To: design team
Subject: kick-off, shoulder continuous passive motion machine

Physiotherapy clinics need a floor-standing machine that slowly raises and lowers a seated patient's arm after shoulder surgery. The patient uses the clinic's own chair, facing the machine or side-on. Left and right shoulders follow each other all day, so nothing may need refitting between them.

**Motion**
- Carry an arm of 5 kg at up to 3°/s, from 30° to 170° measured from hanging.
- The turning axis must match shoulders 850 to 1,200 mm above the floor. One therapist sets this with the patient's arm in place, without bearing the weight.
- Shoulder-to-grip length 580 to 750 mm. The forearm can be set straight, or at least 40° in or out. No tools.

**Safety**
- IEC 60601-1, including its finger gaps: under 8 mm or over 25 mm.
- The arm stays where it is if power fails.
- The motion reverses before a resisting patient feels more than 30 N at the forearm.
- A hard-wired stop.
- It neither breaks nor tips with 150 N leaned on any one arm support, or 100 N on a hand grip.

**Size and place**
- Base within 600 × 1,000 mm, mass under 30 kg, moved between rooms by one person.
- 230 V mains. Indoors, wiped with disinfectant, ten half-hour sessions a day.

**Business**
- 200 machines a year.
- Works cost under €2,500, and no more than €10,000 for all tooling.
- We are a small maker of rehabilitation equipment with two assemblers, so bought units should arrive ready to fit.

## Design

## What a 5 kg arm asks of the drive

I put the whole limb on the forearm support, which normally sits 585 mm from the turning axis: 5 × 9.81 × 0.585 = 29 N m. The rails and cuffs add about 20 N m by estimate, so 49 N m with the arm level. With the support slid out to 659 mm it is about 54 N m. Leaning is worse: 150 N × 0.659 m = 99 N m, about 120 N m with the arm's own weight. The machine must hold that but need not drive it.

## One arm for two shoulders

A single set of cuffs would have to change sides between patients. Instead one central rail carries a left and a right set, 165 to 172 mm off centre. The price is a second set of cuffs and a twist of 5 × 9.81 × 0.172 = 8.4 N m. Turning the chair a quarter changes flexion to abduction.

## A light base that doesn't tip

A 4 mm steel plate of 865 × 530 mm would weigh 14 kg, half the allowance. A frame of 40 × 35 × 2.5 tube uses about 2.3 m, or 6 kg. Its front feet stand 494 mm ahead of the column. With 150 N on a fully extended forearm support, the load acts 213 mm beyond them, 32 N m. 100 N on a fully extended grip acts 304 mm beyond them, 30 N m. Against either stand roughly 100 N m from base and head. With the forearm swung 45° outwards, the same grip load tips the machine sideways with 23 N m, and 150 N on the extended support with 24 N m, against about 50. Two 75 mm wheels hang 15 mm clear of the floor until the machine is tilted back.

## Reaching the shoulder

A hand crank on a 4 mm pitch screw would need 88 turns for 350 mm, while the therapist also minds the patient. I use a bought 24 V actuator, 1,500 N and 10 mm/s, inside two telescoping aluminium tubes, 110 and 99.4 mm across. Head, arm and limb weigh about 19 kg, or 185 N.

At full height the two guides, an acetal collar and a taped ring, are still 150 mm apart. A moment of 60 N m puts 400 N on each, and at a friction of 0.2 that adds 160 N. A brass key stops the head turning: 100 N sideways at a fully extended grip is 80 N m about the column, or 1.6 kN on the key.

## Turning slowly and holding without power

A linear actuator on a 60 mm crank would need about 1,300 N at the bottom of the range, and the arm's speed would vary threefold. A planetary gearbox turns evenly but needs a brake to hold.

A worm set does both. A 22 W motor with a 100:1 gearhead gives 4 N m. Through 50:1 at 30 % efficiency that is 4 × 50 × 0.30 = 60 N m, against 54 needed. At 3,000 rpm the arm turns at 3.6°/s, enough for 3°/s under control. The lead angle is 4.8°, so the worm should hold the arm by friction.

The 20 mm shaft runs in two sealed 6004 bearings, the worm in two 7201 angular-contact bearings. The case is closed and packed with grease for daily use.

## Feeling a patient resist

Motor current is a poor witness behind a self-locking worm: between 30 and 40 % efficiency, one current can mean 41 or 54 N m. So strain gauges sit on the yoke that joins shaft and rail. The controller weighs the resting limb and reverses at a 7 N m difference. That is 12 N at 585 mm, and 20 N with the support fully in at 356 mm.

## Keeping fingers out of the yoke

The yoke's two 6 mm arms pass through 7.8 mm slots in the head. Its cross bar sweeps at 115 mm from the axis while the head's front and the column's top flange stay within 88, which leaves 27 mm, and still over 25 in the bar's rounded corners.

That room limits the bar to a strap 6 × 30 mm. When someone leans 150 N on the extended support, 541 mm beyond the bar, that and the arm's own weight put about 95 N m on it. Half twists each side: 47,500 / (0.291 × 30 × 6²) = 151 MPa shear, and more on one side, since the load is off centre. 7075-T6 yields in shear near 290, so I choose it over 6061.

## Fitting arms of different lengths

The rails are flat oval 6063 extrusion, 34 × 18 × 3, so blocks cannot roll on them. The same leaning load bends the upper rail to about 80 MPa at its socket. Three identical blocks slide on the rails; each has a knob that presses an acetal bar onto the rail. The elbow turns on an 8 mm pin, and a spring plunger indexes it at 0 and 45° each way. With the plunger drawn, the elbow would turn on to about 65°, until the cuffs met, so a 4 mm pin in a curved groove in its hub ends the turn at 46°. Each grip sits on a 10 mm stainless rod that slides through a post under the forearm support. With the support fully out, the cap on the rod's tail stops the grip 750 mm from the axis, backed by the end of the flat on which the knob bears. The price is that the support always lies 63 to 91 mm behind the grip, by the wrist.

## What the tooling budget allows

Injection moulds for two large covers would exceed €10,000, so both are vacuum formed in flame-rated ABS. That asks for drafted sides, 3.5° on the base and 2° on the head, and for openings cut afterwards. Screw blocks are cemented inside. The hand control's shells are printed in nylon, with no tool at all.

Frame tubes are sawn, welded and powder coated. Plates, carriers and trays are laser cut, with bends where needed. Gear case, blocks and yoke are milled; shaft, collar and guide ring are turned. Cuffs are laser cut and sewn from wipe-clean synthetic leather.

The worm set, gear motor, actuator, medical power supply, switches, knobs, feet and wheels are bought ready to fit.

## Wires through a moving column

A coiled cable rides on a 12 mm rod inside the column and stretches with the lift. No cable runs out along the rails. Only the gauges' thin leads cross the swing joint, wound round the shaft's ends. Either of two stop buttons opens two relays in series with both motors. The lower one's lead is coiled and plugs in, so the base cover can be raised to the collar for service.

## Order of assembly

Weld and coat the frame, then fit supply and actuator. Lower the outer column over the actuator, then the base cover, then the inner column. Build the gear case on the bench: the worm slides in 4.5 mm low and is lifted into mesh. Mount the case on the chassis with motor, yoke, sensors and board, bolt this head to the column, and close the shell with four screws from below. The arm then goes into its socket, under one knob, so it also comes off without tools.

## Check against the brief

- **Base and mass:** met, 530 × 870 mm over feet and wheels, and 27.2 kg. One person tilts it onto its wheels.
- **Sides:** met, with no refitting.
- **Axis height:** met, 820 to 1,250 mm, under power.
- **Swing:** met, 30 to 180°. With a reach of 830 mm and an axis height of 850 mm, the grips would sweep into the front legs, and 30° would be free only from about 900 mm up. Held to the 750 mm asked for, they hang 80 × cos 30° = 69 mm higher at 30°, more than the 50 mm lacking, so the controller allows 30° throughout.
- **5 kg at 3°/s:** to be tested. By calculation a tenth is in hand at full reach, but that rests on the worm's efficiency.
- **Arm length and forearm angle:** met, 420 to 750 mm to the grip with the forearm straight, and 45° each way at the normal setting. With the support fully in, a swung forearm cuff would meet the upper one. At 580 mm it clears: with the upper cuffs slid up to the yoke, the support can lie 580 − 63 − 240 = 277 mm beyond the elbow, and the pads meet only below about 214 mm.
- **Reversal under 30 N:** to be tested. By calculation it takes 20 N at most with the forearm straight. Swung outwards, the support comes nearer the axis. Fully in, with the upper cuffs at their normal place, the elbow stands 302 mm from the axis, with the support 117 mm beyond it and 172 mm to the side. Swung 45°, that would leave 302 + (117 − 172) × cos 45° = 263 mm if the cuffs didn't meet first, and 10 N m would be 38 N. So the difference is set at 7 N m, or 27 N there, at the price of more needless reversals. Slid up to the yoke, the upper cuffs let the elbow in to 240 mm. Swung 45° there, the cuffs' pads meet unless the support is about 214 mm beyond the elbow, which leaves 240 + (214 − 172) × cos 45° = 270 mm, or 26 N.
- **Holding without power:** to be tested, since it rests on friction in the worm and the lift screw.
- **Finger gaps:** met at the yoke by calculation. Swung down to 20°, its arms would come within 24 mm of the column's tube, so the lower limit switch and stop pin end the swing at the 30° asked for. There the arms' rear edges pass the tube's top 76 mm ahead of its centre and 43.5 mm beside it, which leaves √(76² + 43.5²) − 50 = 38 mm, or 34 mm on the slant. A top flange cut short between the arms would still leave about 21 mm at its front corners. So it fills that room out to 88 mm from the axis, like the head's front, and 42 mm to each side: the arms slide past it with 43.5 − 42 = 1.5 mm to spare and have no edge to close on. With the lift fully down, the flange stays 741 − 711 = 30 mm above the collar. The rest of IEC 60601-1 is to be tested.
- **Stop:** met. One button sits on the base cover, about 0.2 m up, too low for a seated patient. A second sits in the upper end of the hand control, as the control's face hangs only a few millimetres from the head. It is wired in series with the first, through two more cores in the control's cord and plug.
- **150 N and 100 N:** tipping met by calculation. Strength is to be tested, above all the worm wheel's teeth, which see about 3.2 kN.
- **230 V:** met, as the supply takes 100 to 240 V.
- **Ten sessions a day, disinfectant:** to be tested. So is the lift's motor bridge, which may overheat and shut down if held at its 2.5 A limit.
- **Cost and tooling:** not costed, so €2,500 and €10,000 both stay open until parts, assembly and tools are priced for 200 machines a year. Formed covers, printed shells, repeated blocks and bought drives serve them.

design.py (build123d, millimetres) builds the pieces and their assembly, and ends with product, the parts list, where each made piece names the folder of its shop programs. Its other words: bodies: what moves as one, the first standing still; joins: how the copies of a body hold; joints: a tree, each at 0 in the pose drawn; couples: gears, screws, belts and cables; followers: pushed along until they touch; cables: drawn only; order: each copy with the way it comes from, and how far; show: about six seconds of the product at work; carries: the load of its use; yearly: how many are made in a year; spec: the ratings, loads, sizes and flows of such a product; drives: what moves each axis; tools: tool points with their payload. Part 1 of 4:

FILE: design.py
"""Shoulder continuous passive motion machine: a lifting column, a worm-driven swing arm, and cuffs for either side."""

import functools
import math

from build123d import *


# Base frame. The column stands at x = y = 0, the arm points to -x.
TUBE_W, TUBE_H, TUBE_WALL, TUBE_R = 40, 35, 2.5, 3.5
DECK = 84  # top of the frame above the floor
TUBE_Z = DECK - TUBE_H / 2
BASE_WIDTH, FRONT_WIDTH = 530, 418
PLUG_HEAD = 3
SPINE_Y = 60  # the two long tubes
REAR_X, TIE_X, KNEE_X, TOE_X = 237, -407, -438, -494
MITRE = 22.5
KNEE_Y = SPINE_Y + KNEE_X - TOE_X
SPINE_L = REAR_X - TUBE_W / 2 - KNEE_X
KNEE_L = (KNEE_X - TOE_X) * math.sqrt(2)
TOE_L = FRONT_WIDTH / 2 - PLUG_HEAD - KNEE_Y
REAR_L = BASE_WIDTH - 2 * PLUG_HEAD
TIE_L = 2 * SPINE_Y - TUBE_W
VENT_D = 4  # vents the closed tie while it is welded
FOOT_INSET = 23  # from a tube's end
FEET = [(x, side * (half - FOOT_INSET)) for x, half in ((TOE_X, KNEE_Y + TOE_L), (REAR_X, REAR_L / 2)) for side in (-1, 1)]
BUSH_D, BUSH_L, BUSH_THREAD = 15.9, TUBE_H + 1, 22
BUSH_HOLE = 16
WHEEL_X, WHEEL_Y, WHEEL_Z = 314, 165, 53
WHEEL_D, WHEEL_W, WHEEL_HUB = 75, 32, 38
FORK_T, FORK_GAP, FORK_H, FORK_NOSE, FORK_ROOT = 3, 39, 28, 11, 8
FORK_REACH, FORK_DROP = WHEEL_X - REAR_X - TUBE_W / 2, TUBE_Z - WHEEL_Z
FORK_HALF, AXLE_WASHER = FORK_GAP / 2 + FORK_T, 1.6

# Floor pan and what stands on it
PAN_T, PAN_BEND = 2, 2
PAN_TOP = DECK + PAN_T
PAN_HALF = [(-174, 73.5), (-145, 82.5), (-145, 96), (-125, 123), (211, 123)]
PAN_WINDOW = 166
PAN_VENTS = [(x, y) for x in (-130, -120, -110, -100) for y in (0,)] + [(x, -108) for x in range(100, 171, 10)]
PAN_VENT_W, PAN_VENT_L = 3, 20
INLET_Y, INLET_TAB_W, INLET_TAB_H, INLET_UP = 68, 72, 55, 27
INLET_ROOT, INLET_LEAN = 211.5, 19.5  # the tab leans with the cover's rear wall
INLET_CUT_W, INLET_CUT_H = 47.5, 27.5  # IEC 60320 C14 inlet with switch and two fuses
RELIEF_W, RELIEF_X = 3, 205
SUPPLY_X, SUPPLY_Y = 133, -34
SUPPLY_L, SUPPLY_W, SUPPLY_H = 129, 97, 30
SUPPLY_HOLES = [(SUPPLY_X + x, SUPPLY_Y + y) for x in (-38.5, 38.5) for y in (-52.5, 52.5)]
STRIP_X, STRIP_Y, STRIP_PITCH = 108, 100, 8
STOP_SOCKET_AT, STOP_SOCKET_SCREWS, STOP_POLES = (30, 102), 22, 5.08  # the stop button's lead plugs in here
STOP_SOCKET_L, STOP_SOCKET_W, STOP_SOCKET_H, STOP_PLUG_H, STOP_NOSE, STOP_BARB = 13, 10, 12, 12, 8, 0.6
STRIP_HOLES = [(x + k * reach, y) for (x, y), reach in (((STRIP_X, STRIP_Y), STRIP_PITCH), (STOP_SOCKET_AT, STOP_SOCKET_SCREWS / 2)) for k in (-1, 1)]
STRIP_SEAT, CLINCH_HOLE = 6.4, 4.2
EARTH_STUD = (148, 110)
FOOT_PLATE, FOOT_PLATE_T = 150, 8

# Base cover: side views as corners (x, height, radius), clockwise
WALL, COVER_SHEET = 3, 5  # both covers are vacuum formed, which thins their sheet
RIM_GAP = 0.5  # they stand on their screws, and their trimmed rims stay clear
COVER_HALF, COVER_DRAFT, COVER_CORNER = 128, 3.5, 5
COVER_BODY = [(-160, -20), (-104, 121, 42), (86, 121, 6), (108, 99, 6), (182, 99, 8), (224, -20)]
COVER_SPINE = [(-188, -20), (-126, 130, 42), (100, 130), (100, -20)]
COVER_DECK = 99
RING_D, RING_TOP, RING_BORE = 146, 152, 111.5
LUG_L, LUG_H, LUG_IN, LUG_OUT = 25, 16, 6, 8  # the covers' screws go into blocks that are cemented inside their side walls
COVER_LUGS_X, LUG_PILOT, LUG_PILOT_DEEP, INSERT_D, INSERT_DEEP = (-95, 188), 2.8, 13, 5, 10
STOP_AT, STOP_HOLE = (143, -50), 16.2
THIN_LEAD_D, CLIP_L, CLIP_W, CLIP_H = 2.5, 10, 7, 5  # the stop button's and the strain gauges' leads, and the clips that grip them
STOP_CLIP_Y, STOP_COIL_ENDS, STOP_COIL_R, STOP_COIL_TURNS = 48, [(130, 25, 166), (37, 98, 142)], 7.5, 48  # the stop's lead is coiled; at 4 times its closed length it lets the cover rise to the collar
NOTCH_W, NOTCH_X, NOTCH_R = 57, 196, 8.2
TRIM_W, TRIM_T, TRIM_Y, TRIM_END = 8, 1.5, 92, 78

# Column
STROKE, LIFT_UP = 430, 66
OUTER_D, OUTER_WALL = 110, 3
INNER_STOCK, INNER_WALL = 100, 4
DRESS, GUIDE_PLAY, SEAT_PLAY = 0.3, 0.3, 0.1  # the drawn tubes are turned where the collar runs and sits, and at the guide ring's seat
OUTER_BORE, COLLAR_SEAT = OUTER_D - 2 * OUTER_WALL, OUTER_D - 2 * DRESS
INNER_D, GUIDE_SOCKET = INNER_STOCK - 2 * DRESS, INNER_STOCK - 2 * (INNER_WALL - DRESS)
COLUMN_FOOT = DECK + FOOT_PLATE_T
OUTER_TOP = 699
FLANGE_T, FLANGE_L, FLANGE_W = 8, 148, 136
COLUMN_BOLTS = [(x, y) for x in (-62, 62) for y in (-32, 32)]
CABLE_PORT_D, CABLE_PORT_Z, CABLE_PORT_ANGLE = 12, 111, 59  # on a tangent to the coil
TRUNK_D, LIFT_LEAD_D, HEIGHT_LEAD_D = 6, 4, 3
COIL_X, COIL_R, COIL_TURNS, COIL_TOP = 21, 12, 35, 630  # the cable's coil stretches to between 2.2 and 4.2 times its closed length
MAST_D, MAST_L, MAST_THREAD = 12, 510, 16  # the coil rides on a rod, which reaches through the guide ring at every height
COLLAR_D, COLLAR_H, COLLAR_SKIRT, COLLAR_BORE = 118, 23, 11, INNER_D + GUIDE_PLAY
COLLAR_SCREWS = (40, 140, 220, 320)  # angles about the column; the far two mirror the near two
KEY_W, KEY_T, KEY_RUN, KEY_Z, KEY_SCREWS = 10, 4, 60, 655, (-21, -7, 7, 21)  # a brass key in the outer tube keeps the head from turning
KEY_BACK = math.sqrt(OUTER_BORE**2 - KEY_W**2) / 2
KEYWAY_W, KEYWAY_DEEP, KEYWAY_END, KEY_PASS = KEY_W + 0.1, 2.4, 20, 12
GUIDE_D, GUIDE_H, GUIDE_SPIGOT, GUIDE_BORE, GUIDE_FUNNEL = OUTER_BORE - 1, 14, 20, 85, 4
TAPE_W, TAPE_T, TAPE_SHIM, TAPE_PLAY = 10, 1.5, 0.5, 0.2  # the ring runs on a tape; the shim under it is picked from 0.2 to 0.8 to suit the drawn bore
GUIDE_GROOVE = OUTER_BORE - GUIDE_PLAY - 2 * (TAPE_T + TAPE_SHIM)
GUIDE_PLUG, GUIDE_SCREW_UP, GUIDE_SCREW_L = GUIDE_SOCKET - SEAT_PLAY, 10, 6
GUIDE_SEAT = GUIDE_SCREW_L - (INNER_D - GUIDE_PLUG) / 2
HEAD_FLOOR = 815
INNER_TOP, INNER_L = HEAD_FLOOR - FLANGE_T, 610
INNER_FOOT = INNER_TOP - INNER_L
TOP_FLANGE_HALF = [(-86, 42, 4), (-36.5, 42, 4), (-18, 67, 10), (59, 67, 10)]  # in front it fills the room between the yoke's arms, out to 88 from the pivot, to keep fingers out
HEAD_BOLTS = [(x, side * y) for x, y in ((-10, 40), (48, 50)) for side in (-1, 1)]
FLANGE_SCREWS = [(-58, side * 17) for side in (-1, 1)]  # from below, through flange and chassis into the gear case
CABLE_WAY, CABLE_WAY_D = (12, 33), 20
TRUNK_WAY, LIFT_LEAD_WAY, HEIGHT_LEAD_WAY = (-4.5, 0), (5, 3), (3, -4.5)  # from its middle

# Lift actuator, hung motor uppermost between two clevises
ACTUATOR_X, ACTUATOR_ROD, PIN_D = -19, 20, 8
CLEVIS_L, CLEVIS_W, CLEVIS_H, CLEVIS_BASE, CLEVIS_GAP, CLEVIS_PIN, CLEVIS_SCREWS, CLEVIS_THREAD = 32, 44, 28, 7.9, 20.4, 18, 32, 11.5  # the actuator's square ends stand upright on their floors
PILOT_L, PILOT_W, PILOT_H, PILOT_LEAD, PILOT_PLAY = 28, 12, 7, 4, 0.3  # a tapered tongue finds its slot, and so lines up the screws' holes
PIN_HOLE = 8.1
CLEVIS_HOLES = [(ACTUATOR_X, side * CLEVIS_SCREWS / 2) for side in (-1, 1)]
LOW_PIN_Z, TOP_PIN_Z = COLUMN_FOOT + CLEVIS_PIN, INNER_TOP - CLEVIS_PIN
ACTUATOR_SHUT = TOP_PIN_Z - LOW_PIN_Z - LIFT_UP

# Head
PIVOT_X, PIVOT_Z = -48, 886
SWING_DOWN, SWING_UP, OVERRUN = 60, 90, 0.7  # 30 to 180 degrees from hanging; hard stops lie beyond
HEAD_HALF, HEAD_DRAFT = 83, 2  # the walls lean, to leave their tool
HEAD_BODY = [(-100.5, -20), (-95.5, 119, 48), (28, 119, 6), (42, 128, 6), (232.5, 123, 45), (237.5, -20)]
HEAD_RIDGE = [(-110.5, -20), (-104, 129, 56), (0, 129, 400), (75, 125), (75, -20)]
HEAD_PAD = [(44, 95), (108, 136.5, 8), (150, 133, 300), (210, 118), (210, 95)]
SLOT_Y, SLOT_W = 46.5, 7.8  # under 8, to keep fingers out: IEC 60601-1 table 20
SLOT_END, SLOT_SAW, SLOT_DEEP, CHASSIS_SLOT_END = -42, 80, 5, -50
NOSE_R, KNUCKLE_RIM = 88, 8  # shell and chassis stay within that radius of the pivot, for between the slots the rim ends that high
NOSE_X = PIVOT_X - round(math.sqrt(NOSE_R**2 - (PIVOT_Z - HEAD_FLOOR) ** 2))  # the chassis leaves less than 8 open under the knuckle
CAP_D, CAP_H, CAP_PLUG, CAP_DEEP, CAP_GLUE = 23, 2, 16, 2.5, 0.3
JACK_Y, JACK_UP, JACK_X, JACK_HOLE, PLUG_HOLE = 20, 35, 228, 16.3, 17  # the hand control's M12 socket stands behind a hole in the rear wall
JACK_FLANGE, JACK_THREAD, PLUG_L = 3, 7, 38
JACK_TAB_W, JACK_TAB_H, JACK_ROOT, JACK_RELIEF = 30, 50, 216, 4
SHELL_LUGS_X = (60, 196)
CHASSIS_T = 4
CHASSIS_TOP = HEAD_FLOOR + CHASSIS_T
CHASSIS_HALF = [(NOSE_X, 35), (-95, 40.5), *[(x, SLOT_Y + side * SLOT_W / 2, r) for side in (-1, 1) for x, r in ((-95, 0), (CHASSIS_SLOT_END, 3))[::-side]], (-95, 59), (-75, 79), (213, 79), (232.5, 59)]
BOARD_X, BOARD_L, BOARD_W, BOARD_T, STANDOFF_L = 132, 120, 90, 1.6, 50
BOARD_HOLES = [(x, y) for x in (-55, 55) for y in (-40, 40)]
BOARD_Z = CHASSIS_TOP + STANDOFF_L
HEAD_EARTH = (82, 68)
SOCKETS = {"J1": (-46, 22), "J2": (-46, 2), "J3": (48, -14), "J4": (48, 8), "J5": (-14, 37), "J6": (-46, -15), "J7": (-46, -29), "J8": (48, 27), "J11": (-27, -33), "J12": (2, -35), "J13": (12, -35), "PE": (-34, 37)}  # on the main board

# Worm drive, 50:1, self-locking and packed with grease between sealed bearings
# A stock set with a ground worm and a throated wheel, DIN 3975; its flanks bear 285 MPa at 48 N m, and 370 at 80
MODULE, TEETH, WORM_PITCH_D, PRESSURE_ANGLE, BACKLASH = 1.5, 50, 18, 20, 0.2
LEAD, WHEEL_PITCH_D = math.pi * MODULE, TEETH * MODULE
CENTRES = (WHEEL_PITCH_D + WORM_PITCH_D) / 2
WORM_Z = PIVOT_Z - CENTRES
WORM_D, WORM_ROOT, WORM_L, WORM_NECK, WORM_FILLET = WORM_PITCH_D + 2 * MODULE, WORM_PITCH_D - 2.5 * MODULE, 32, 14, 1
WORM_GROOVE = LEAD / 2 + BACKLASH - 2.5 * MODULE * math.tan(math.radians(PRESSURE_ANGLE))  # width at the root; the bronze teeth keep their full thickness
WORM_JOURNAL, WORM_SEAT, WORM_BEARING_W, WORM_SHOULDER = 12, 32, 10, 29  # 7201 bearings
WORM_COLLAR_D, WORM_COLLAR_L = 17, 3  # they carry the thrust into the 7201's inner rings, whose least abutment is 16.2
WORM_DROP = 4.5  # the worm slides in that far under its axis, clear of the wheel, and is lifted into mesh
WORM_TAIL_D, WORM_TAIL, WORM_FLAT, WORM_FLAT_L = 10, 62, 4, 10
GEAR_FACE, GEAR_HUB_D, GEAR_HUB_L = 14, 36, 24
GEAR_D, THROAT_R, ROOT_R = WHEEL_PITCH_D + 3 * MODULE, WORM_PITCH_D / 2 - MODULE, WORM_D / 2 + MODULE / 4  # throat and root, about the worm's axis
SHAFT_D, SHAFT_HALF, SHAFT_FLATS, SHAFT_FLAT_FROM = 20, 60, 14, 31
SHAFT_SEAT, SHAFT_BEARING_W, SHAFT_BEARING_Y = 42, 12, 14  # 6004 bearings
KEY, KEY_L, KEY_SINK, HUB_KEYWAY = 6, 22, 3.5, 12.8  # DIN 6885 B
CLIP_GROOVE_D, CLIP_GROOVE_W = 19, 1.3  # DIN 471
CLIP_Y = SHAFT_BEARING_Y + SHAFT_BEARING_W
CASE_HALF, CASE_W, CASE_R, CASE_POCKET, CASE_BORE = 45, 60, 30, 81, 36
LID_T, LID_SPIGOT, LID_BOLT_CIRCLE = 5, CASE_POCKET - 0.06, 91.6
LID_HOLES = [(x * LID_BOLT_CIRCLE / math.sqrt(8), z * LID_BOLT_CIRCLE / math.sqrt(8)) for x in (-1, 1) for z in (-1, 1)]
CASE_FEET = [(x, y) for x in (-35, 38) for y in (-23, 23)]  # the rear pair lies beside the head's bolts
END_CAP_T, END_CAP_H, END_CAP_SCREWS, END_CAP_RECESS, END_CAP_BORE = 5, 38, 44, 26, 13
WORM_SHIM, LID_FLOAT = 0.5, 0.2  # the shims are picked from 0.3 to 0.7 to take the play out of the worm's bearings
END_CAP_SPIGOT = CASE_HALF - WORM_SHOULDER - WORM_BEARING_W - WORM_SHIM
LID_THREAD, END_CAP_THREAD, CASE_THREAD, PLATE_THREAD, SWITCH_THREAD = 9.5, 9.5, 10.5, 10.5, 5  # depths of the tapped holes
STOP_PIN_D, STOP_PIN_L, STOP_PIN_R, STOP_PIN_DEEP = 12, 32, 38, 13  # the lower pin's hole ends short of the worm's bore
MOTOR_X, MOTOR_D, MOTOR_L, MOTOR_PILOT, MOTOR_PCD = 44, 40, 100, 26, 34
MOTOR_PLATE_T, MOTOR_PLATE_W, MOTOR_PLATE_H, MOTOR_PLATE_FEET = 8, 52, 42, 40
COUPLING_X, COUPLING_D, COUPLING_L, COUPLING_SCREW = 19, 20, 30, 10
CAM_T, CAM_D, CAM_FINGER, CAM_REACH = 8, 30, 12, 31
TRIP_OUT, TRIP_Z = 9, 3.2  # each switch is set by a screw in the cam's finger, under a lock nut
SWITCH_R, SWITCH_PRESS, SWITCH_FREE, SWITCH_PITCH = 26, 0.6, 8.9, 9.5
POT_Y, POT_HOLE_DEEP, POT_SCREW_Y = 68, 7.2, 57
SENSOR_T, SENSOR_FOOT, SENSOR_SCREWS = 2, (-20, 6, 50), [(-14, 57), (0, 57)]  # foot: from x, to x, inner y

# Arm
YOKE_BAR, YOKE_H, YOKE_INNER, YOKE_ARM, YOKE_CORNER = 6, 30, 43.5, 6, 5.5
FINGER_GAP = 27  # over 25 all through the swing, in the corners too, so that no finger is caught: IEC 60601-1 table 20
YOKE_X = PIVOT_X - NOSE_R - FINGER_GAP - YOKE_BAR
SCALLOP_R, SCALLOP_DEEP = 70, 2  # in the bar's underside; it widens the gap to the column at the foot of the swing
YOKE_HUB_INNER, YOKE_HUB, YOKE_HUB_FROM, YOKE_TAIL = 40, 15, -17, 12  # the hubs lie inside the head
YOKE_SCREWS = [(0, side * (YOKE_HUB_INNER + YOKE_HUB / 2)) for side in (-1, 1)]
GAUGE_X, GAUGE_Z, GAUGE_SIZE, GAUGE_PADS, GAUGE_T = -37, 10, (7.4, 4.4), (6, 9), 0.2  # strain gauges, cemented on the bare metal of the yoke's arms inside the head
LOOP_Y, LOOP_RADII, JAW_CLIP_Z = 61.5, (14, 24, 29), -11  # their leads wind round the shaft's ends like a clock spring
SOCKET_L, SOCKET_W, SOCKET_DEEP, SOCKET_THREAD = 39, 44, 36, 13
SOCKET_SCREWS = [(y, z) for y in (-18, 18) for z in (-8.5, 8.5)]  # in the socket's corners, beside the rail
SOCKET_LIP, SOCKET_LIP_DROP = 4, 6
ROOT_KNOB_X, PRESSER_D, PRESSER_L, VEE_R = -188, 16, 7, 7.2  # a ring under the knob presses the rail down into a vee
RAIL_W, RAIL_H, RAIL_WALL, RAIL_PLAY = 34, 18, 3, 0.3
END_RIM, END_HEAD, END_SPIGOT, END_PIN = 1.25, 4, 12, 6  # the rails' plugs are pinned, for they stop the blocks
SPRING_PIN, END_PIN_L = 3, 16
RAIL_ROOT, RAIL_END = YOKE_X - SOCKET_L + SOCKET_DEEP, -404
BLOCK_L, BLOCK_W, BLOCK_UNDER, BLOCK_OVER = 30, 54, 13, 26
BLOCK_SCREWS = [(x, y) for x in (-9.5, 9.5) for y in (-22, 22)]
BLOCK_SINK_D, BLOCK_SINK, BLOCK_EDGE, BLOCK_LEAD_IN = 7.5, 4, 0.8, 0.4
BAR_D, BAR_HOLE, BAR_FLAT, BAR_DIMPLE_D, BAR_DIMPLE = 10, 10.6, 4, 8.5, 1.5
BAR_Z = RAIL_H / 2 + BAR_FLAT
UPPER_X, ELBOW_X, FORE_X = -293, RAIL_END + BLOCK_L / 2, -633
ELBOW_PLATE, ELBOW_GAP, ELBOW_BACK, ELBOW_WALL, ELBOW_SWING = 7, 24, 22.5, 12, 45
ELBOW_PIN_L, PLUNGER_THREAD, PLUNGER_TRAVEL = 36, 20, 6
HUB_D, HUB_H, HUB_BORE, HUB_SOCKET, INDEX_D, INDEX_DEEP = 44, 23.8, 8.07, 8, 6.1, 6.5
HUB_PLAY, HUB_LEAD_IN = 0.4, 1  # room for the extrusion's tolerance; epoxy fills it
ELBOW_STOP_D, ELBOW_STOP_L, ELBOW_STOP_R, ELBOW_STOP_DEEP = 4, 10, 16, 3.4  # a pin in the bracket runs in a curved groove in the hub's top, and ends its swing
ELBOW_TOP = PIVOT_Z - BLOCK_UNDER
FORE_Z = ELBOW_TOP - ELBOW_PLATE - ELBOW_GAP / 2
FORE_END, FORE_STOP_X = -722, -488
CARRIER_T, CARRIER_W, CARRIER_BEND = 5, 45, 5
UPPER_CUFF_Y, UPPER_DROP, UPPER_KNEES, FORE_CUFF_Y, CARRIER_OVER = 165, 43, (42, 76), 172, 32
UPPER_SEAT, FORE_SEAT = ELBOW_TOP - UPPER_DROP, FORE_Z - BLOCK_UNDER
POST_D, POST_L, POST_ROD, POST_SPIGOT = 20, 26, 11, 12
ROD_D, ROD_BEND, ROD_TAIL, ROD_FRONT, ROD_RISE = 10, 15, -603, -771, 58  # the tail's cap stops the grip 750 from the swing axis, so that it clears the front legs
ROD_FLAT, ROD_FLAT_ENDS = 1, (-26, 14)  # the knob's stud bears on it, so that the grip can't roll over
ROD_Z = FORE_SEAT - CARRIER_T - POST_ROD
GRIP_X, GRIP_D, GRIP_PITCH, GRIP_BEADS, GRIP_WAIST, GRIP_HOLE, GRIP_DEEP = -716, 32, 22, 5, 2.5, 10.1, 22
GRIP_PIN_L, GRIP_PIN_DEEP = 24, 28.5  # from below
KNOB_D, GRIP_KNOB_D = 45, 38

# Cuffs: straps as centre lines (outward, up, radius)
STRAP_W, STRAP_T, STRAP_CORNER, BINDING_W, BINDING_T = 94, 3, 18, 7, 0.8
UPPER_LOOP = [(15, 93), (-80, 53, 25), (-101, 22, 16), (-62, 1.5, 40), (60, 1.5, 40), (92, 26, 30), (95, 82, 30)]
FORE_LOOP = [(10, 55.6), (-55, 48, 20), (-82, 12, 14), (-52, 1.5, 30), (50, 1.5, 30), (77, 20, 16), (65, 60, 18)]
UPPER_FLAP, FORE_FLAP = (42, 60, -86), (15, 150, -70)  # outward and radius at the root, outward at the tip
PATCH_W, PATCH_L, PATCH_T, PATCH_FROM = 75, 50, 1.5, 12  # the hooks lie under the flap, that far from the tongue's tip
UPPER_FIELD_END, FORE_FIELD_END = -72, -63  # the loops run from the tongue round to here, so that the cuffs draw in by 135 and 85
BAND_W = 16  # across the forearm cuffs' loops
FLAP_TAB_W, FLAP_TAB_T = 36, 0.4  # folded over the ends of their flaps
SPACER_D = 8  # the trays' nuts draw up on steel spacers in the straps
TRAY_T, TRAY_W, TRAY_FLAT, TRAY_R, TRAY_ANGLE, TRAY_WING, TRAY_CORNER, TRAY_STUDS = 1.5, 76, 26, 30, 25, 18, 6, 34
PAD_W, PAD_WING, PAD_CORNER, PAD_FOAM, PAD_SKIN = 120, 26, 20, 6, 1.5

# Hand control, lying along x with its face at -z
CONTROL_L, CONTROL_WIDTHS, CONTROL_FRONT, CONTROL_BACKS, CONTROL_WALL, CONTROL_DRAFT = 168, (46, 62), 11, (15, 28), 2.2, 2
CONTROL_Y, CONTROL_FOOT = -42, 744
CONTROL_SCREWS = [(x, side * y) for x, y in ((34, 15), (148, 19)) for side in (-1, 1)]
DISPLAY_X, DISPLAY_WINDOW, KEYPAD_X, KEYPAD_L, KEYPAD_W, TAIL_SLOT_X = 122, (16, 31), 68, 64, 32, 44
KEYPAD_SINK, KEYPAD_PLAY, KEYPAD_CORNER, CONTROL_PILOT = 2, 0.5, 3, 6.5  # the keys lie 1.1 under the face, so that neither holder nor head can press them
KEYPAD_FLOOR = KEYPAD_SINK - CONTROL_FRONT
KEY_BOARD = [(26, 20), (156, 26)]  # ends of its board: x, half width
LEAD_SLOTS, LEAD_SLOT = (TAIL_SLOT_X, DISPLAY_X + 16), (11, 3)  # the keypad's and the display's leads pass through the board
CORD_D, CORD_PORT_D = 4, 8
CONTROL_STOP_UP = 12  # a second stop button sits in the upper end, that far behind the joint, and clears the board, which is bare under it
HOLDER_X, HOLDER_T, HOLDER_TOP, HOLDER_H, HOLDER_DEEP, HOLDER_LIP, HOLDER_TAB_W, HOLDER_TAB_L = 236, 2, 804, 28, 32, 16, 38, 30
EAR_FROM, EAR_H, EAR_R = 8, 9, 5  # the holder's sides rise behind its front
HOLDER_SCREWS = [(216, CONTROL_Y + side * 11) for side in (-1, 1)]
HOLDER_HALF = (CONTROL_WIDTHS[0] + (CONTROL_WIDTHS[1] - CONTROL_WIDTHS[0]) * (HOLDER_TOP - CONTROL_FOOT) / CONTROL_L) / 2

CLEARANCE = {2: 2.4, 3: 3.4, 4: 4.5, 5: 5.5, 6: 6.6, 8: 9}
PITCH = {2: 0.4, 2.5: 0.45, 3: 0.5, 4: 0.7, 5: 0.8, 6: 1, 8: 1.25, 10: 1.5}
SINK = 2.24  # ISO 10642 head, in diameters
LEAD_IN = 0.5
UP, DOWN, AHEAD, BEHIND, NEAR, FAR = (0, 0, 1), (0, 0, -1), (-1, 0, 0), (1, 0, 0), (0, -1, 0), (0, 1, 0)
RISING, HANGING = (Align.CENTER, Align.CENTER, Align.MIN), (Align.CENTER, Align.CENTER, Align.MAX)
SIDES = (-1, 1)


def sin(angle):
    return math.sin(math.radians(angle))


def cos(angle):
    return math.cos(math.radians(angle))


def tan(angle):
    return math.tan(math.radians(angle))


def at(point, way=UP, across=None):
    """A place whose z axis points that way."""
    return Location(Plane(point, x_dir=across or ((0, 1, 0) if abs(way[0]) == 1 else Vector(way).cross(Vector(UP)) if abs(way[0]) > 0 else (1, 0, 0)), z_dir=way))


def turn_at(a, b, c):
    """The angle by which a path turns left at b, in radians."""
    return (math.atan2(c[1] - b[1], c[0] - b[0]) - math.atan2(b[1] - a[1], b[0] - a[0]) + math.pi) % (2 * math.pi) - math.pi


def radius_of(corner):
    return corner[2] if len(corner) > 2 else 0


def rounded_path(corners, closed=True):
    """Lines through corners (x, y) or (x, y, radius), with arcs where a radius is given."""
    stops, count = [], len(corners)
    for k, corner in enumerate(corners):
        here, r = Vector(*corner[:2]), radius_of(corner)
        if r:
            before, after = corners[k - 1], corners[(k + 1) % count]
            back, on = (Vector(*before[:2]) - here).normalized(), (Vector(*after[:2]) - here).normalized()
            half = abs(turn_at(before, corner, after)) / 2
            stops.append((here + back * r * math.tan(half), here + (back + on).normalized() * r * (1 / math.cos(half) - 1), here + on * r * math.tan(half)))
        else:
            stops.append((here,))
    edges = []
    for k, stop in enumerate(stops):
        if len(stop) == 3:
            edges.append(Edge.make_three_point_arc(*stop))
        if (closed or k < count - 1) and (stop[-1] - stops[(k + 1) % count][0]).length > 1e-6:
            edges.append(Edge.make_line(stop[-1], stops[(k + 1) % count][0]))
    return Wire(edges)


def outline(corners):
    """The face inside those corners."""
    area = sum(a[0] * b[1] - a[1] * b[0] for a, b in zip(corners, corners[1:] + corners[:1]))
    return Face(rounded_path(corners if area > 0 else corners[::-1]))


def mirrored(half):
    """An outline's corners from those of its +y half."""
    return half + [(c[0], -c[1], *c[2:]) for c in half[::-1]]


def shifted(corners, by):
    """An open path, moved to its left."""
    moved = []
    for k, corner in enumerate(corners):
        a, b = corners[max(k - 1, 0)], corners[max(k, 1)]
        turn = turn_at(a, corner, corners[k + 1]) if 0 < k < len(corners) - 1 else 0
        normal, reach = math.atan2(b[1] - a[1], b[0] - a[0]) + math.pi / 2 + turn / 2, by / math.cos(turn / 2)
        moved.append((corner[0] + reach * math.cos(normal), corner[1] + reach * math.sin(normal), radius_of(corner) and radius_of(corner) - by * math.copysign(1, turn)))
    return moved


def strip(corners, thickness):
    """The section of a bent strip about its centre line."""
    return outline(shifted(corners, thickness / 2) + shifted(corners, -thickness / 2)[::-1])


def towards(a, b, by):
    """The point that far from a on the way to b."""
    share = by / math.dist(a[:2], b[:2])
    return (a[0] + (b[0] - a[0]) * share, a[1] + (b[1] - a[1]) * share)


def side_view(corners, insets, y):
    """A clockwise side view at y, with each edge set in by its own amount."""
    lines = []
    for a, b, inset in zip(corners, corners[1:] + corners[:1], insets):
        length = math.dist(a[:2], b[:2])
        nx, nz = (b[1] - a[1]) / length, (a[0] - b[0]) / length
        lines.append((nx, nz, nx * a[0] + nz * a[1] + inset))
    moved = []
    for k, ((a, b, c), (d, e, f)) in enumerate(zip(lines[-1:] + lines[:-1], lines)):
        convex = turn_at(corners[k - 1], corners[k], corners[(k + 1) % len(corners)]) < 0
        r = radius_of(corners[k]) and max(radius_of(corners[k]) - min(insets[k - 1], insets[k]) * (1 if convex else -0.2), 2)
        moved.append(((c * e - b * f) / (a * e - b * d), (a * f - c * d) / (a * e - b * d), r))
    return Plane.XZ.offset(-y) * rounded_path(moved)


def lobe(corners, inner, outer, bevels, wall, blend):
    """A side view carried across to y = inner and bevelled from there to y = outer; with a wall, the room inside it."""
    slopes = [bevel / (outer - inner) for bevel in bevels]
    knees = sorted({round(inner - wall * (math.hypot(1, slope) - 1) / slope, 6) for slope in slopes if slope})
    stations = [*knees, knees[0] + outer - inner]
    insets = lambda y: [max(wall, wall * math.hypot(1, slope) + slope * (abs(y) - inner)) for slope in slopes]
    solid = Solid.make_loft([side_view(corners, insets(y), y) for y in sorted(side * y for y in stations for side in SIDES)], ruled=True)
    if blend and not wall:
        creases = [e for e in solid.edges() if e.bounding_box().size.Y < 0.01 and abs(abs(e.center().Y) - inner) < 0.01 and e.center().Z > min(c[1] for c in corners) + 1]
        solid = solid.fillet(blend, creases)
    return solid


def flanks(half, draft, wall):
    """What lies between a cover's two drafted sides, from its rim up."""
    with BuildPart() as room:
        with BuildSketch(Plane.YZ):
            with Locations((0, RIM_GAP)):
                Trapezoid(2 * (half - wall - RIM_GAP * tan(draft)), 170, 90 - draft, align=(Align.CENTER, Align.MIN))
        extrude(amount=300, both=True)
    return room.part


def lug_seats(places, half, draft, floor):
    """Where a cover's blocks stand on its floor, each with its y axis to the wall."""
    return [Pos(x, side * (half - WALL - floor * tan(draft) - LUG_OUT), floor) * Rot(0, 0, 90 - 90 * side) for x in places for side in SIDES]


def lug(draft, hole, deep):
    with BuildPart() as block:
        with BuildSketch(Plane.YZ):
            add(outline([(-LUG_IN, 0), (LUG_OUT, 0), (LUG_OUT - LUG_H * tan(draft), LUG_H), (-LUG_IN, LUG_H)]))
        extrude(amount=LUG_L / 2, both=True)
        Cylinder(hole / 2, deep, align=RISING, mode=Mode.SUBTRACT)
    return block.part


COVER_LUGS, SHELL_LUGS = lug_seats(COVER_LUGS_X, COVER_HALF, COVER_DRAFT, PAN_T), lug_seats(SHELL_LUGS_X, HEAD_HALF, HEAD_DRAFT, CHASSIS_T)
COVER_SCREWS, SHELL_SCREWS = ([(seat.position.X, seat.position.Y) for seat in seats] for seats in (COVER_LUGS, SHELL_LUGS))


# ---- Base frame


def frame_tube(length, start=0, end=0):
    """Frame tube along x from 0, mitred at its ends."""
    with BuildPart() as tube:
        with BuildSketch(Plane.YZ.offset(-TUBE_W)):
            RectangleRounded(TUBE_W, TUBE_H, TUBE_R)
            RectangleRounded(TUBE_W - 2 * TUBE_WALL, TUBE_H - 2 * TUBE_WALL, TUBE_R - TUBE_WALL, mode=Mode.SUBTRACT)
        extrude(amount=length + 2 * TUBE_W)
        with BuildSketch():
            add(outline([(tan(start) * y, y) for y in (TUBE_W, -TUBE_W)] + [(length + tan(end) * y, y) for y in (-TUBE_W, TUBE_W)]))
        extrude(amount=TUBE_H, both=True, mode=Mode.INTERSECT)
    return tube.part


def make_long_tube():
    return frame_tube(SPINE_L, MITRE)


def make_knee_tube():
    return frame_tube(KNEE_L, -MITRE, MITRE)


def make_toe_tube():
    with BuildPart() as tube:
        add(frame_tube(TOE_L, -MITRE))
        with Locations((TOE_L - FOOT_INSET, 0)):
            Hole(BUSH_HOLE / 2)
    return tube.part


def make_rear_tube():
    with BuildPart() as tube:
        add(frame_tube(REAR_L))
        with Locations((FOOT_INSET, 0), (REAR_L - FOOT_INSET, 0)):
            Hole(BUSH_HOLE / 2)
    return tube.part


def make_tie_tube():
    with BuildPart() as tube:
        add(frame_tube(TIE_L))
        with Locations((TIE_L / 2, 0)):
            Cylinder(VENT_D / 2, TUBE_H, align=HANGING, mode=Mode.SUBTRACT)
    return tube.part


def make_foot_bush():
    with BuildPart() as bush:
        Cylinder(BUSH_D / 2, BUSH_L, align=RISING)
        chamfer(bush.edges().filter_by(GeomType.CIRCLE), LEAD_IN)
        Cylinder(5, BUSH_THREAD, align=RISING, mode=Mode.SUBTRACT)  # M10 for the foot
    return bush.part


def make_wheel_cheek():
    """Seen from the side: x from the rear tube, y up from its middle."""
    with BuildPart() as cheek:
        with BuildSketch():
            Rectangle(FORK_ROOT, FORK_H, align=(Align.MIN, Align.CENTER))
            with Locations((FORK_REACH, -FORK_DROP)):
                Circle(FORK_NOSE)
            make_hull()
            with Locations((FORK_REACH, -FORK_DROP)):
                Circle(4.3, mode=Mode.SUBTRACT)  # M8 axle bolt
        extrude(amount=FORK_T)
    return cheek.part


def pilot_slot():
    """Takes a clevis's tongue."""
    with BuildSketch() as slot:
        with Locations((ACTUATOR_X, 0)):
            SlotOverall(PILOT_L + PILOT_PLAY, PILOT_W + PILOT_PLAY)
    return slot.sketch


def foot_plate_blank():
    with BuildSketch() as blank:
        RectangleRounded(FOOT_PLATE, FOOT_PLATE, 6)
        add(pilot_slot(), mode=Mode.SUBTRACT)
    return blank.sketch


def make_foot_plate():
    with BuildPart() as plate:
        extrude(foot_plate_blank(), FOOT_PLATE_T)
        with Locations(*COLUMN_BOLTS):
            Hole(4)  # M8
        with Locations(*CLEVIS_HOLES):
            Hole(CLEARANCE[5] / 2)
        with Locations((COIL_X, 0)):
            Hole(CLEARANCE[6] / 2)
    return plate.part


def pan_floor():
    """The flat of the floor pan, open behind where its tab leaves."""
    with BuildSketch() as floor:
        add(outline(mirrored([(*corner, 3) for corner in PAN_HALF])))
        RectangleRounded(PAN_WINDOW, PAN_WINDOW, 8, mode=Mode.SUBTRACT)
        with Locations((RELIEF_X, INLET_Y)):
            Rectangle(20, INLET_TAB_W + 2 * RELIEF_W, align=(Align.MIN, Align.CENTER), mode=Mode.SUBTRACT)
        with Locations(*PAN_VENTS):
            SlotOverall(PAN_VENT_L, PAN_VENT_W, rotation=90, mode=Mode.SUBTRACT)
        for places, d in ((COVER_SCREWS, 4), (SUPPLY_HOLES, CLEARANCE[3])):
            with Locations(*places):
                Circle(d / 2, mode=Mode.SUBTRACT)
    return floor.sketch


INLET_WAY, INLET_RISE = Vector(cos(INLET_LEAN), 0, sin(INLET_LEAN)), Vector(-sin(INLET_LEAN), 0, cos(INLET_LEAN))
INLET_TAB = [(RELIEF_X, PAN_T / 2), (INLET_ROOT, PAN_T / 2, PAN_BEND + PAN_T / 2), (INLET_ROOT + INLET_TAB_H * INLET_RISE.X, PAN_T / 2 + INLET_TAB_H * INLET_RISE.Z)]
INLET_SEAT = at(Vector(INLET_ROOT, INLET_Y, PAN_T / 2) + INLET_RISE * INLET_UP + INLET_WAY * PAN_T / 2, tuple(INLET_WAY), INLET_RISE)


def make_floor_pan():
    with BuildPart() as pan:
        extrude(pan_floor(), PAN_T)
        with BuildSketch(Plane.XZ.offset(-INLET_Y)):
            add(strip(INLET_TAB, PAN_T))
        extrude(amount=INLET_TAB_W / 2, both=True)
        with Locations(INLET_SEAT):
            Box(INLET_CUT_H, INLET_CUT_W, 3 * PAN_T, mode=Mode.SUBTRACT)
        for places, d in ((STRIP_HOLES, CLINCH_HOLE), ([EARTH_STUD], 4)):
            with Locations(*places):
                Hole(d / 2)
    return pan.part


# ---- Base cover


@functools.cache
def cover_skin(wall):
    """The cover's outer body, or with a wall its room."""
    with BuildPart() as spine:
        with Locations((0, 0, 90)):
            Cone(110 - 1.3 * wall, 70 - 1.3 * wall, 50, align=RISING)  # behind the column the spine rounds off about the ring
        Box(220, 200, 300, align=(Align.MAX, Align.CENTER, Align.CENTER))
        add(lobe(COVER_SPINE, 76, 86, [30, 11, 0, 0], wall, 2), mode=Mode.INTERSECT)
    with BuildPart() as skin:
        add(lobe(COVER_BODY, 98, 131, [23, 23, 23, 23, 0, 0], wall, 4))
        add(spine.part)
        with BuildSketch(Plane.XZ):
            add(outline([(0, 100), (RING_D / 2 + 2 - wall, 100), (RING_D / 2 - wall, RING_TOP - wall, 4 - wall), (0, RING_TOP - wall)]))
        revolve(axis=Axis.Z)
        add(flanks(COVER_HALF, COVER_DRAFT, wall), mode=Mode.INTERSECT)
        corners = skin.edges().filter_by(lambda e: e.center().X > COVER_BODY[-2][0] - wall and abs(e.center().Y) > COVER_HALF - 25 and e.length > 25 and e.bounding_box().size.Z > 10)
        fillet(corners, COVER_CORNER - wall)
    return skin.part


def inlet_notch():
    """Seen from above."""
    with BuildSketch() as notch:
        with Locations((NOTCH_X, INLET_Y)):
            RectangleRounded(40, NOTCH_W, NOTCH_R, align=(Align.MIN, Align.CENTER))
    return notch.sketch


def make_base_cover():
    with BuildPart() as cover:
        add(cover_skin(0))
        add(cover_skin(WALL), mode=Mode.SUBTRACT)
        with Locations((0, 0, RING_TOP)):
            Hole(RING_BORE / 2, 2 * WALL)
        with Locations((*STOP_AT, COVER_DECK)):
            Hole(STOP_HOLE / 2, 2 * WALL)
        extrude(inlet_notch(), COVER_DECK, mode=Mode.SUBTRACT)
    return cover.part


def make_cover_lug():
    return lug(COVER_DRAFT, LUG_PILOT, LUG_PILOT_DEEP)


def trim_line():
    (x0, z0), (x1, z1, r) = COVER_BODY[:2]
    return shifted([(x0 + (x1 - x0) * (1 - z0) / (z1 - z0), 1), (x1, z1, r), (TRIM_END, z1)], TRIM_T / 2)


def make_trim():
    with BuildPart() as trim:
        with BuildSketch(Plane.XZ):
            add(strip(trim_line(), TRIM_T))
        extrude(amount=TRIM_W / 2, both=True)
    return trim.part


# ---- Column


def radial(angle, r, z):
    return at((r * cos(angle), r * sin(angle), z), (round(cos(angle), 9), round(sin(angle), 9), 0), UP)


def make_outer_tube():
    length = OUTER_TOP - COLUMN_FOOT
    with BuildPart() as tube:
        Cylinder(OUTER_D / 2, length, align=RISING)
        Hole(OUTER_BORE / 2)
        with Locations((0, 0, length - COLLAR_SKIRT)):
            add(make_ring(COLLAR_SEAT, OUTER_D + 1, COLLAR_SKIRT), mode=Mode.SUBTRACT)
        with Locations(*[radial(0, OUTER_D / 2, KEY_Z + z - COLUMN_FOOT) for z in KEY_SCREWS]):
            CounterSinkHole(CLEARANCE[3] / 2, 1.5 * SINK, 8, 90)
        with Locations(radial(CABLE_PORT_ANGLE, OUTER_D / 2, CABLE_PORT_Z - COLUMN_FOOT)):
            Hole(CABLE_PORT_D / 2, 8)
        with Locations(*[radial(angle, OUTER_D / 2, length - COLLAR_SKIRT / 2) for angle in COLLAR_SCREWS]):
            Hole(1.5, 8)  # M3
    return tube.part


def make_foot_flange():
    with BuildPart() as flange:
        with BuildSketch():
            RectangleRounded(FLANGE_L, FLANGE_W, 22)
            Circle(OUTER_D / 2 + 0.1, mode=Mode.SUBTRACT)
            with Locations(*COLUMN_BOLTS):
                Circle(CLEARANCE[8] / 2, mode=Mode.SUBTRACT)
        extrude(amount=FLANGE_T)
    return flange.part


def make_column_key():
    """Its back lies on z = 0, and it runs along x."""
    with BuildPart() as key:
        with BuildSketch():
            SlotOverall(KEY_RUN, KEY_W)
        extrude(amount=-KEY_T)
        with Locations(*[(z, 0) for z in KEY_SCREWS]):
            Hole(1.5)  # M3
    return key.part


def make_cable_rod():
    with BuildPart() as rod:
        Cylinder(MAST_D / 2, MAST_L, align=RISING)
        fillet(rod.edges().sort_by(Axis.Z)[-1], MAST_D / 2 - 1)
        Cylinder(3, MAST_THREAD, align=RISING, mode=Mode.SUBTRACT)  # M6
    return rod.part


def make_collar():
    with BuildPart() as collar:
        Cylinder(COLLAR_D / 2, COLLAR_H, align=RISING)
        chamfer(collar.edges().sort_by(Axis.Z)[-1], 2)
        Cylinder((COLLAR_SEAT + SEAT_PLAY) / 2, COLLAR_SKIRT, align=RISING, mode=Mode.SUBTRACT)
        Hole(COLLAR_BORE / 2)
        chamfer(collar.edges().filter_by(GeomType.CIRCLE).filter_by(lambda e: e.radius < OUTER_D / 2 and abs(e.arc_center.Z - COLLAR_SKIRT) > 1), LEAD_IN)
        with Locations(*[radial(angle, COLLAR_D / 2, COLLAR_SKIRT / 2) for angle in COLLAR_SCREWS]):
            CounterSinkHole(CLEARANCE[3] / 2, 1.5 * SINK, 6, 90)
    return collar.part


def make_inner_tube():
    with BuildPart() as tube:
        Cylinder(INNER_STOCK / 2, INNER_L, align=RISING)
        Hole(INNER_STOCK / 2 - INNER_WALL)
        add(make_ring(INNER_D, INNER_STOCK + 1, INNER_L - KEYWAY_END), mode=Mode.SUBTRACT)
        Cylinder(GUIDE_SOCKET / 2, GUIDE_SPIGOT + 1, align=RISING, mode=Mode.SUBTRACT)
        with BuildSketch(Plane.YZ.offset(INNER_D / 2 - KEYWAY_DEEP)):
            with Locations((0, -KEYWAY_W)):
                SlotOverall(INNER_L - KEYWAY_END + KEYWAY_W, KEYWAY_W, rotation=90, align=(Align.MIN, Align.CENTER))
        extrude(amount=2 * KEYWAY_DEEP, mode=Mode.SUBTRACT)
        with Locations(*[radial(angle, INNER_D / 2, GUIDE_SCREW_UP) for angle in (90, 270)]):
            Hole(2.5, 8)  # M5
    return tube.part


def top_flange_blank():
    with BuildSketch() as blank:
        add(outline(mirrored(TOP_FLANGE_HALF)))
        add(pilot_slot(), mode=Mode.SUBTRACT)
        with Locations(CABLE_WAY):
            Circle(CABLE_WAY_D / 2, mode=Mode.SUBTRACT)
    return blank.sketch


def make_top_flange():
    with BuildPart() as flange:
        extrude(top_flange_blank(), FLANGE_T)
        with Locations(*HEAD_BOLTS):
            Hole(2.5)  # M5
        with Locations(*SENSOR_SCREWS):
            Hole(CLEARANCE[5] / 2)  # room for their tips
        with Locations(*[Pos(x, y, FLANGE_T) for x, y in CLEVIS_HOLES], *[at((x, y, 0), DOWN) for x, y in FLANGE_SCREWS]):
            CounterSinkHole(CLEARANCE[5] / 2, 2.5 * SINK, counter_sink_angle=90)
    return flange.part


def make_guide_ring():
    with BuildPart() as ring:
        Cylinder(GUIDE_D / 2, GUIDE_H, align=HANGING)
        Cylinder(GUIDE_PLUG / 2, GUIDE_SPIGOT, align=RISING)
        chamfer([ring.edges().sort_by(Axis.Z)[k] for k in (0, -1)], 1)
        Hole(GUIDE_BORE / 2)
        mouths = ring.edges().filter_by(GeomType.CIRCLE).filter_by(lambda e: e.radius < GUIDE_BORE / 2 + 0.1).sort_by(Axis.Z)
        chamfer(mouths[0], GUIDE_FUNNEL)
        chamfer(mouths[-1], 1)
        with Locations((0, 0, -(GUIDE_H + TAPE_W + TAPE_PLAY) / 2)):
            add(make_ring(GUIDE_GROOVE, OUTER_D, TAPE_W + TAPE_PLAY), mode=Mode.SUBTRACT)
        with Locations((INNER_D / 2 - KEYWAY_DEEP, 0)):
            Box(KEY_PASS, KEY_PASS, GUIDE_H, align=(Align.MIN, Align.CENTER, Align.MAX), mode=Mode.SUBTRACT)  # passes the key on its way in
        with Locations(*[radial(angle, GUIDE_PLUG / 2, GUIDE_SCREW_UP) for angle in (90, 270)]):
            Hole(2.6, GUIDE_SEAT)  # the set screw's end seats in it
    return ring.part


def make_clevis():
    with BuildPart() as clevis:
        with BuildSketch():
            RectangleRounded(CLEVIS_L, CLEVIS_W, 3)
        extrude(amount=CLEVIS_H)
        with Locations((0, 0, CLEVIS_BASE)):
            Box(2 * CLEVIS_L, CLEVIS_GAP, CLEVIS_H, align=RISING, mode=Mode.SUBTRACT)
        with BuildSketch():
            SlotOverall(PILOT_L, PILOT_W)
        extrude(amount=-PILOT_H)
        chamfer(clevis.faces().sort_by(Axis.Z)[0].edges(), PILOT_LEAD)
        with GridLocations(0, CLEVIS_SCREWS, 1, 2):
            Cylinder(2.5, CLEVIS_THREAD, align=RISING, mode=Mode.SUBTRACT)  # M5
        with Locations(at((0, 0, CLEVIS_PIN), NEAR)):
            Hole(PIN_HOLE / 2)
    return clevis.part

# ---- Head and swing drive

MOTOR_FEET = [(MOTOR_X - MOTOR_PLATE_T / 2, side * MOTOR_PLATE_FEET / 2) for side in SIDES]
CASE_BOLTS = [(PIVOT_X + x, y) for x, y in CASE_FEET]
CASE_TAPS = CASE_FEET + [(x - PIVOT_X, y) for x, y in FLANGE_SCREWS]
STANDOFFS = [(BOARD_X + x, y) for x, y in BOARD_HOLES]
MOTOR_HOLES = [(y * MOTOR_PCD / math.sqrt(8), z * MOTOR_PCD / math.sqrt(8)) for y in SIDES for z in SIDES]
STOP_PIN_LEAD = OVERRUN + math.degrees(math.asin((YOKE_H + STOP_PIN_D) / 2 / STOP_PIN_R))
STOP_PINS = [(-STOP_PIN_R * cos(a), STOP_PIN_R * sin(a)) for a in (SWING_UP + STOP_PIN_LEAD, -SWING_DOWN - STOP_PIN_LEAD)]


def switch_seat(angle, side):
    """A limit switch on the gear case, which a screw in the cam's finger trips when the arm stands at that angle."""
    along, ahead = Vector(cos(angle), 0, -sin(angle)), Vector(-sin(angle), 0, -cos(angle)) * side
    return at(along * (SWITCH_R + 2.5 * side) + ahead * (TRIP_OUT + 2 - SWITCH_PRESS + SWITCH_FREE) + Vector(0, -CASE_W / 2, 0), NEAR, along * side)


SWITCH_SEATS = [switch_seat(SWING_UP, 1), switch_seat(-SWING_DOWN, -1)]
SWITCH_HOLES = [(seat * Pos(side * SWITCH_PITCH / 2, 0, 0)).position for seat in SWITCH_SEATS for side in SIDES]


JACK_TAB = [(JACK_ROOT, CHASSIS_T / 2), (JACK_X - CHASSIS_T / 2, CHASSIS_T / 2, 1.5 * CHASSIS_T), (JACK_X - CHASSIS_T / 2, JACK_TAB_H)]


def chassis_floor():
    """The flat of the chassis, open behind where its tab leaves."""
    with BuildSketch() as blank:
        add(outline(mirrored(CHASSIS_HALF)))
        with Locations((JACK_ROOT, JACK_Y)):
            Rectangle(20, JACK_TAB_W + 2 * JACK_RELIEF, align=(Align.MIN, Align.CENTER), mode=Mode.SUBTRACT)
        for places, d in (([CABLE_WAY], CABLE_WAY_D), (HEAD_BOLTS + CASE_BOLTS + FLANGE_SCREWS, CLEARANCE[5]), (SHELL_SCREWS + MOTOR_FEET, CLEARANCE[4])):
            with Locations(*places):
                Circle(d / 2, mode=Mode.SUBTRACT)
    return blank.sketch


def make_chassis():
    with BuildPart() as chassis:
        extrude(chassis_floor(), CHASSIS_T)
        with BuildSketch(Plane.XZ.offset(-JACK_Y)):
            add(strip(JACK_TAB, CHASSIS_T))
        extrude(amount=JACK_TAB_W / 2, both=True)
        with Locations(at((JACK_X, JACK_Y, JACK_UP), BEHIND)):
            Hole(JACK_HOLE / 2, CHASSIS_T)
        for places, d in ((CASE_BOLTS, 5), (MOTOR_FEET, 4)):
            with Locations(*[at((x, y, 0), DOWN) for x, y in places]):
                CounterSinkHole(CLEARANCE[d] / 2, d * SINK / 2, counter_sink_angle=90)
        with Locations(*STANDOFFS):
            Hole(CLEARANCE[3] / 2)
        with Locations(*SENSOR_SCREWS, *HOLDER_SCREWS, HEAD_EARTH):
            Hole(2)  # M4
    return chassis.part


def seat_lead_in(d):
    """The cone that eases a bearing into a bore of d, below its mouth."""
    return Solid.make_cone(d / 2 - 0.1, d / 2 + LEAD_IN, LEAD_IN + 0.1, Plane.XY.offset(-LEAD_IN - 0.1))


def make_gear_case():
    floor = CHASSIS_TOP - PIVOT_Z
    with BuildPart() as case:
        with BuildSketch(Plane.XZ):
            add(outline([(-CASE_HALF, floor, 1), (-CASE_HALF, CASE_HALF, CASE_R), (CASE_HALF, CASE_HALF, CASE_R), (CASE_HALF, floor, 1)]))
        extrude(amount=CASE_W / 2, both=True)
        with Locations(at((0, CASE_W / 2, 0), FAR)):
            Hole(CASE_POCKET / 2, CASE_W / 2 + SHAFT_BEARING_Y)
            Hole(SHAFT_SEAT / 2, CASE_W / 2 + CLIP_Y)
            Hole(CASE_BORE / 2)
            add(seat_lead_in(CASE_POCKET), mode=Mode.SUBTRACT)
        with Locations(at((0, -SHAFT_BEARING_Y, 0), FAR)):
            add(seat_lead_in(SHAFT_SEAT), mode=Mode.SUBTRACT)
        with Locations(*[at((side * CASE_HALF, 0, -CENTRES), (side, 0, 0)) for side in SIDES]):
            Hole(WORM_SEAT / 2, CASE_HALF)
            add(seat_lead_in(WORM_SEAT), mode=Mode.SUBTRACT)
            with GridLocations(END_CAP_SCREWS, 0, 2, 1):
                Hole(2.5, END_CAP_THREAD)  # M5
        with Locations(*[at((x, CASE_W / 2, z), FAR) for x, z in LID_HOLES]):
            Hole(2, LID_THREAD)  # M4
        with Locations(*[at((x, y, floor), DOWN) for x, y in CASE_TAPS]):
            Hole(2.5, CASE_THREAD)  # M5
        with Locations(*[at((x, -CASE_W / 2, z), NEAR) for x, z in STOP_PINS]):
            Hole(STOP_PIN_D / 2 - 0.015, STOP_PIN_DEEP + 0.6)
        with Locations(*[at(p, NEAR) for p in SWITCH_HOLES]):
            Hole(1, SWITCH_THREAD)  # M2
    return case.part


def make_gear_lid():
    """Its flange lies on z = 0, its spigot rises into the case."""
    spigot = CASE_W / 2 - SHAFT_BEARING_Y
    with BuildPart() as lid:
        with BuildSketch():
            RectangleRounded(2 * CASE_HALF, 2 * CASE_HALF, CASE_R)
        extrude(amount=-LID_T)
        Cylinder(LID_SPIGOT / 2, spigot, align=RISING)
        chamfer(lid.edges().sort_by(Axis.Z)[-1], LEAD_IN)
        with Locations((0, 0, spigot)):
            Hole(SHAFT_SEAT / 2, SHAFT_BEARING_W + LID_FLOAT)
            Hole(CASE_BORE / 2)
            add(seat_lead_in(SHAFT_SEAT), mode=Mode.SUBTRACT)
        with Locations(*[at((x, y, -LID_T), DOWN) for x, y in LID_HOLES]):
            CounterSinkHole(CLEARANCE[4] / 2, 2 * SINK, LID_T, 90)
    return lid.part


def make_worm_cap():
    """Its flange lies on z = 0, its spigot rises to the shim on the bearing's outer ring."""
    with BuildPart() as cap:
        with BuildSketch():
            RectangleRounded(CASE_W - 2, END_CAP_H, 12)
        extrude(amount=-END_CAP_T)
        Cylinder(WORM_SEAT / 2 - 0.03, END_CAP_SPIGOT, align=RISING)
        chamfer(cap.edges().sort_by(Axis.Z)[-1], LEAD_IN)
        with Locations((0, 0, END_CAP_SPIGOT)):
            Hole(END_CAP_RECESS / 2, 3)
            Hole(END_CAP_BORE / 2)
        with GridLocations(END_CAP_SCREWS, 0, 2, 1):
            Hole(CLEARANCE[5] / 2)
    return cap.part


def make_worm():
    """Single start, right hand, along z; its groove crosses +x at z = 0."""
    end, flare = WORM_SHOULDER + WORM_BEARING_W, (WORM_D - WORM_ROOT + 1) / 2 * tan(PRESSURE_ANGLE)
    groove = Plane.XZ * outline([(WORM_ROOT / 2, -WORM_GROOVE / 2), (WORM_D / 2 + 0.5, -WORM_GROOVE / 2 - flare), (WORM_D / 2 + 0.5, WORM_GROOVE / 2 + flare), (WORM_ROOT / 2, WORM_GROOVE / 2)])
    turn = Solid.sweep(groove, Wire([Edge.make_helix(LEAD, LEAD, WORM_PITCH_D / 2)]), is_frenet=True)
    with BuildPart() as worm:
        Cylinder(WORM_D / 2, WORM_L, rotation=(0, 0, 90))
        Cylinder(WORM_NECK / 2, 2 * WORM_SHOULDER, rotation=(0, 0, 90))
        fillet(worm.edges().filter_by(GeomType.CIRCLE).filter_by(lambda e: e.radius < WORM_ROOT / 2 and abs(e.arc_center.Z) < WORM_L / 2 + 1), WORM_FILLET)
        for k in range(-5, 5):
            add(Pos(0, 0, k * LEAD) * turn, mode=Mode.SUBTRACT)
        with Locations(*[at((0, 0, side * WORM_SHOULDER), (0, 0, side)) for side in SIDES]):
            Cylinder(WORM_COLLAR_D / 2, WORM_COLLAR_L, align=HANGING)
        Cylinder(WORM_JOURNAL / 2, 2 * end)
        chamfer([worm.edges().sort_by(Axis.Z)[k] for k in (0, -1)], LEAD_IN)
        Cylinder(WORM_TAIL_D / 2 - 0.01, WORM_TAIL, align=RISING)
        chamfer(worm.edges().sort_by(Axis.Z)[-1], LEAD_IN)
        with Locations((WORM_FLAT, 0, WORM_TAIL)):
            Box(WORM_TAIL_D, WORM_TAIL_D, WORM_FLAT_L, align=(Align.MIN, Align.CENTER, Align.MAX), mode=Mode.SUBTRACT)
    return worm.part


def gap_section(z):
    """A gap of the wheel at z across its face, as a hob of the worm's shape rolls it out; it is centred on +x."""
    pitch_r, flanks = WHEEL_PITCH_D / 2, []
    root, tip = math.sqrt(ROOT_R**2 - z**2), CENTRES - GEAR_D / 2
    for side in SIDES:
        points = []
        for reach in (root, (root + tip) / 2, tip):
            r, high = math.hypot(reach, z), CENTRES - reach
            along = side * (LEAD / 4 + (WORM_PITCH_D / 2 - r) * tan(PRESSURE_ANGLE)) + MODULE / 2 * math.atan2(z, reach)
            slope = side * tan(PRESSURE_ANGLE) * reach / r + MODULE / 2 * z / r**2
            contact = (pitch_r - high) / slope
            angle = math.atan2(contact, high) - (contact - along) / pitch_r
            radius = high if reach == root else math.hypot(contact, high)
            points.append(Vector(radius * math.cos(angle), radius * math.sin(angle), z))
        flanks.append(points[::side])
    fall, rise = flanks
    return Wire([Edge.make_three_point_arc(*fall), Edge.make_line(fall[-1], rise[0]), Edge.make_three_point_arc(*rise), Edge.make_line(rise[-1], fall[0])])


def make_worm_wheel():
    """One of its teeth is centred on +x."""
    gap = Solid.make_loft([gap_section(k * (GEAR_FACE + 0.4) / 6) for k in range(-3, 4)])
    with BuildPart() as wheel:
        Cylinder(GEAR_D / 2, GEAR_FACE)
        Torus(CENTRES, THROAT_R, mode=Mode.SUBTRACT)
        with PolarLocations(0, TEETH, 180 / TEETH):
            add(gap, mode=Mode.SUBTRACT)
        Cylinder(GEAR_HUB_D / 2, GEAR_HUB_L)
        Hole(SHAFT_D / 2 + 0.01)
        with Locations(*[at((0, 0, side * GEAR_HUB_L / 2), (0, 0, side)) for side in SIDES]):
            add(seat_lead_in(SHAFT_D), mode=Mode.SUBTRACT)
        Box(HUB_KEYWAY, KEY, GEAR_HUB_L, align=(Align.MIN, Align.CENTER, Align.CENTER), mode=Mode.SUBTRACT)
    return wheel.part
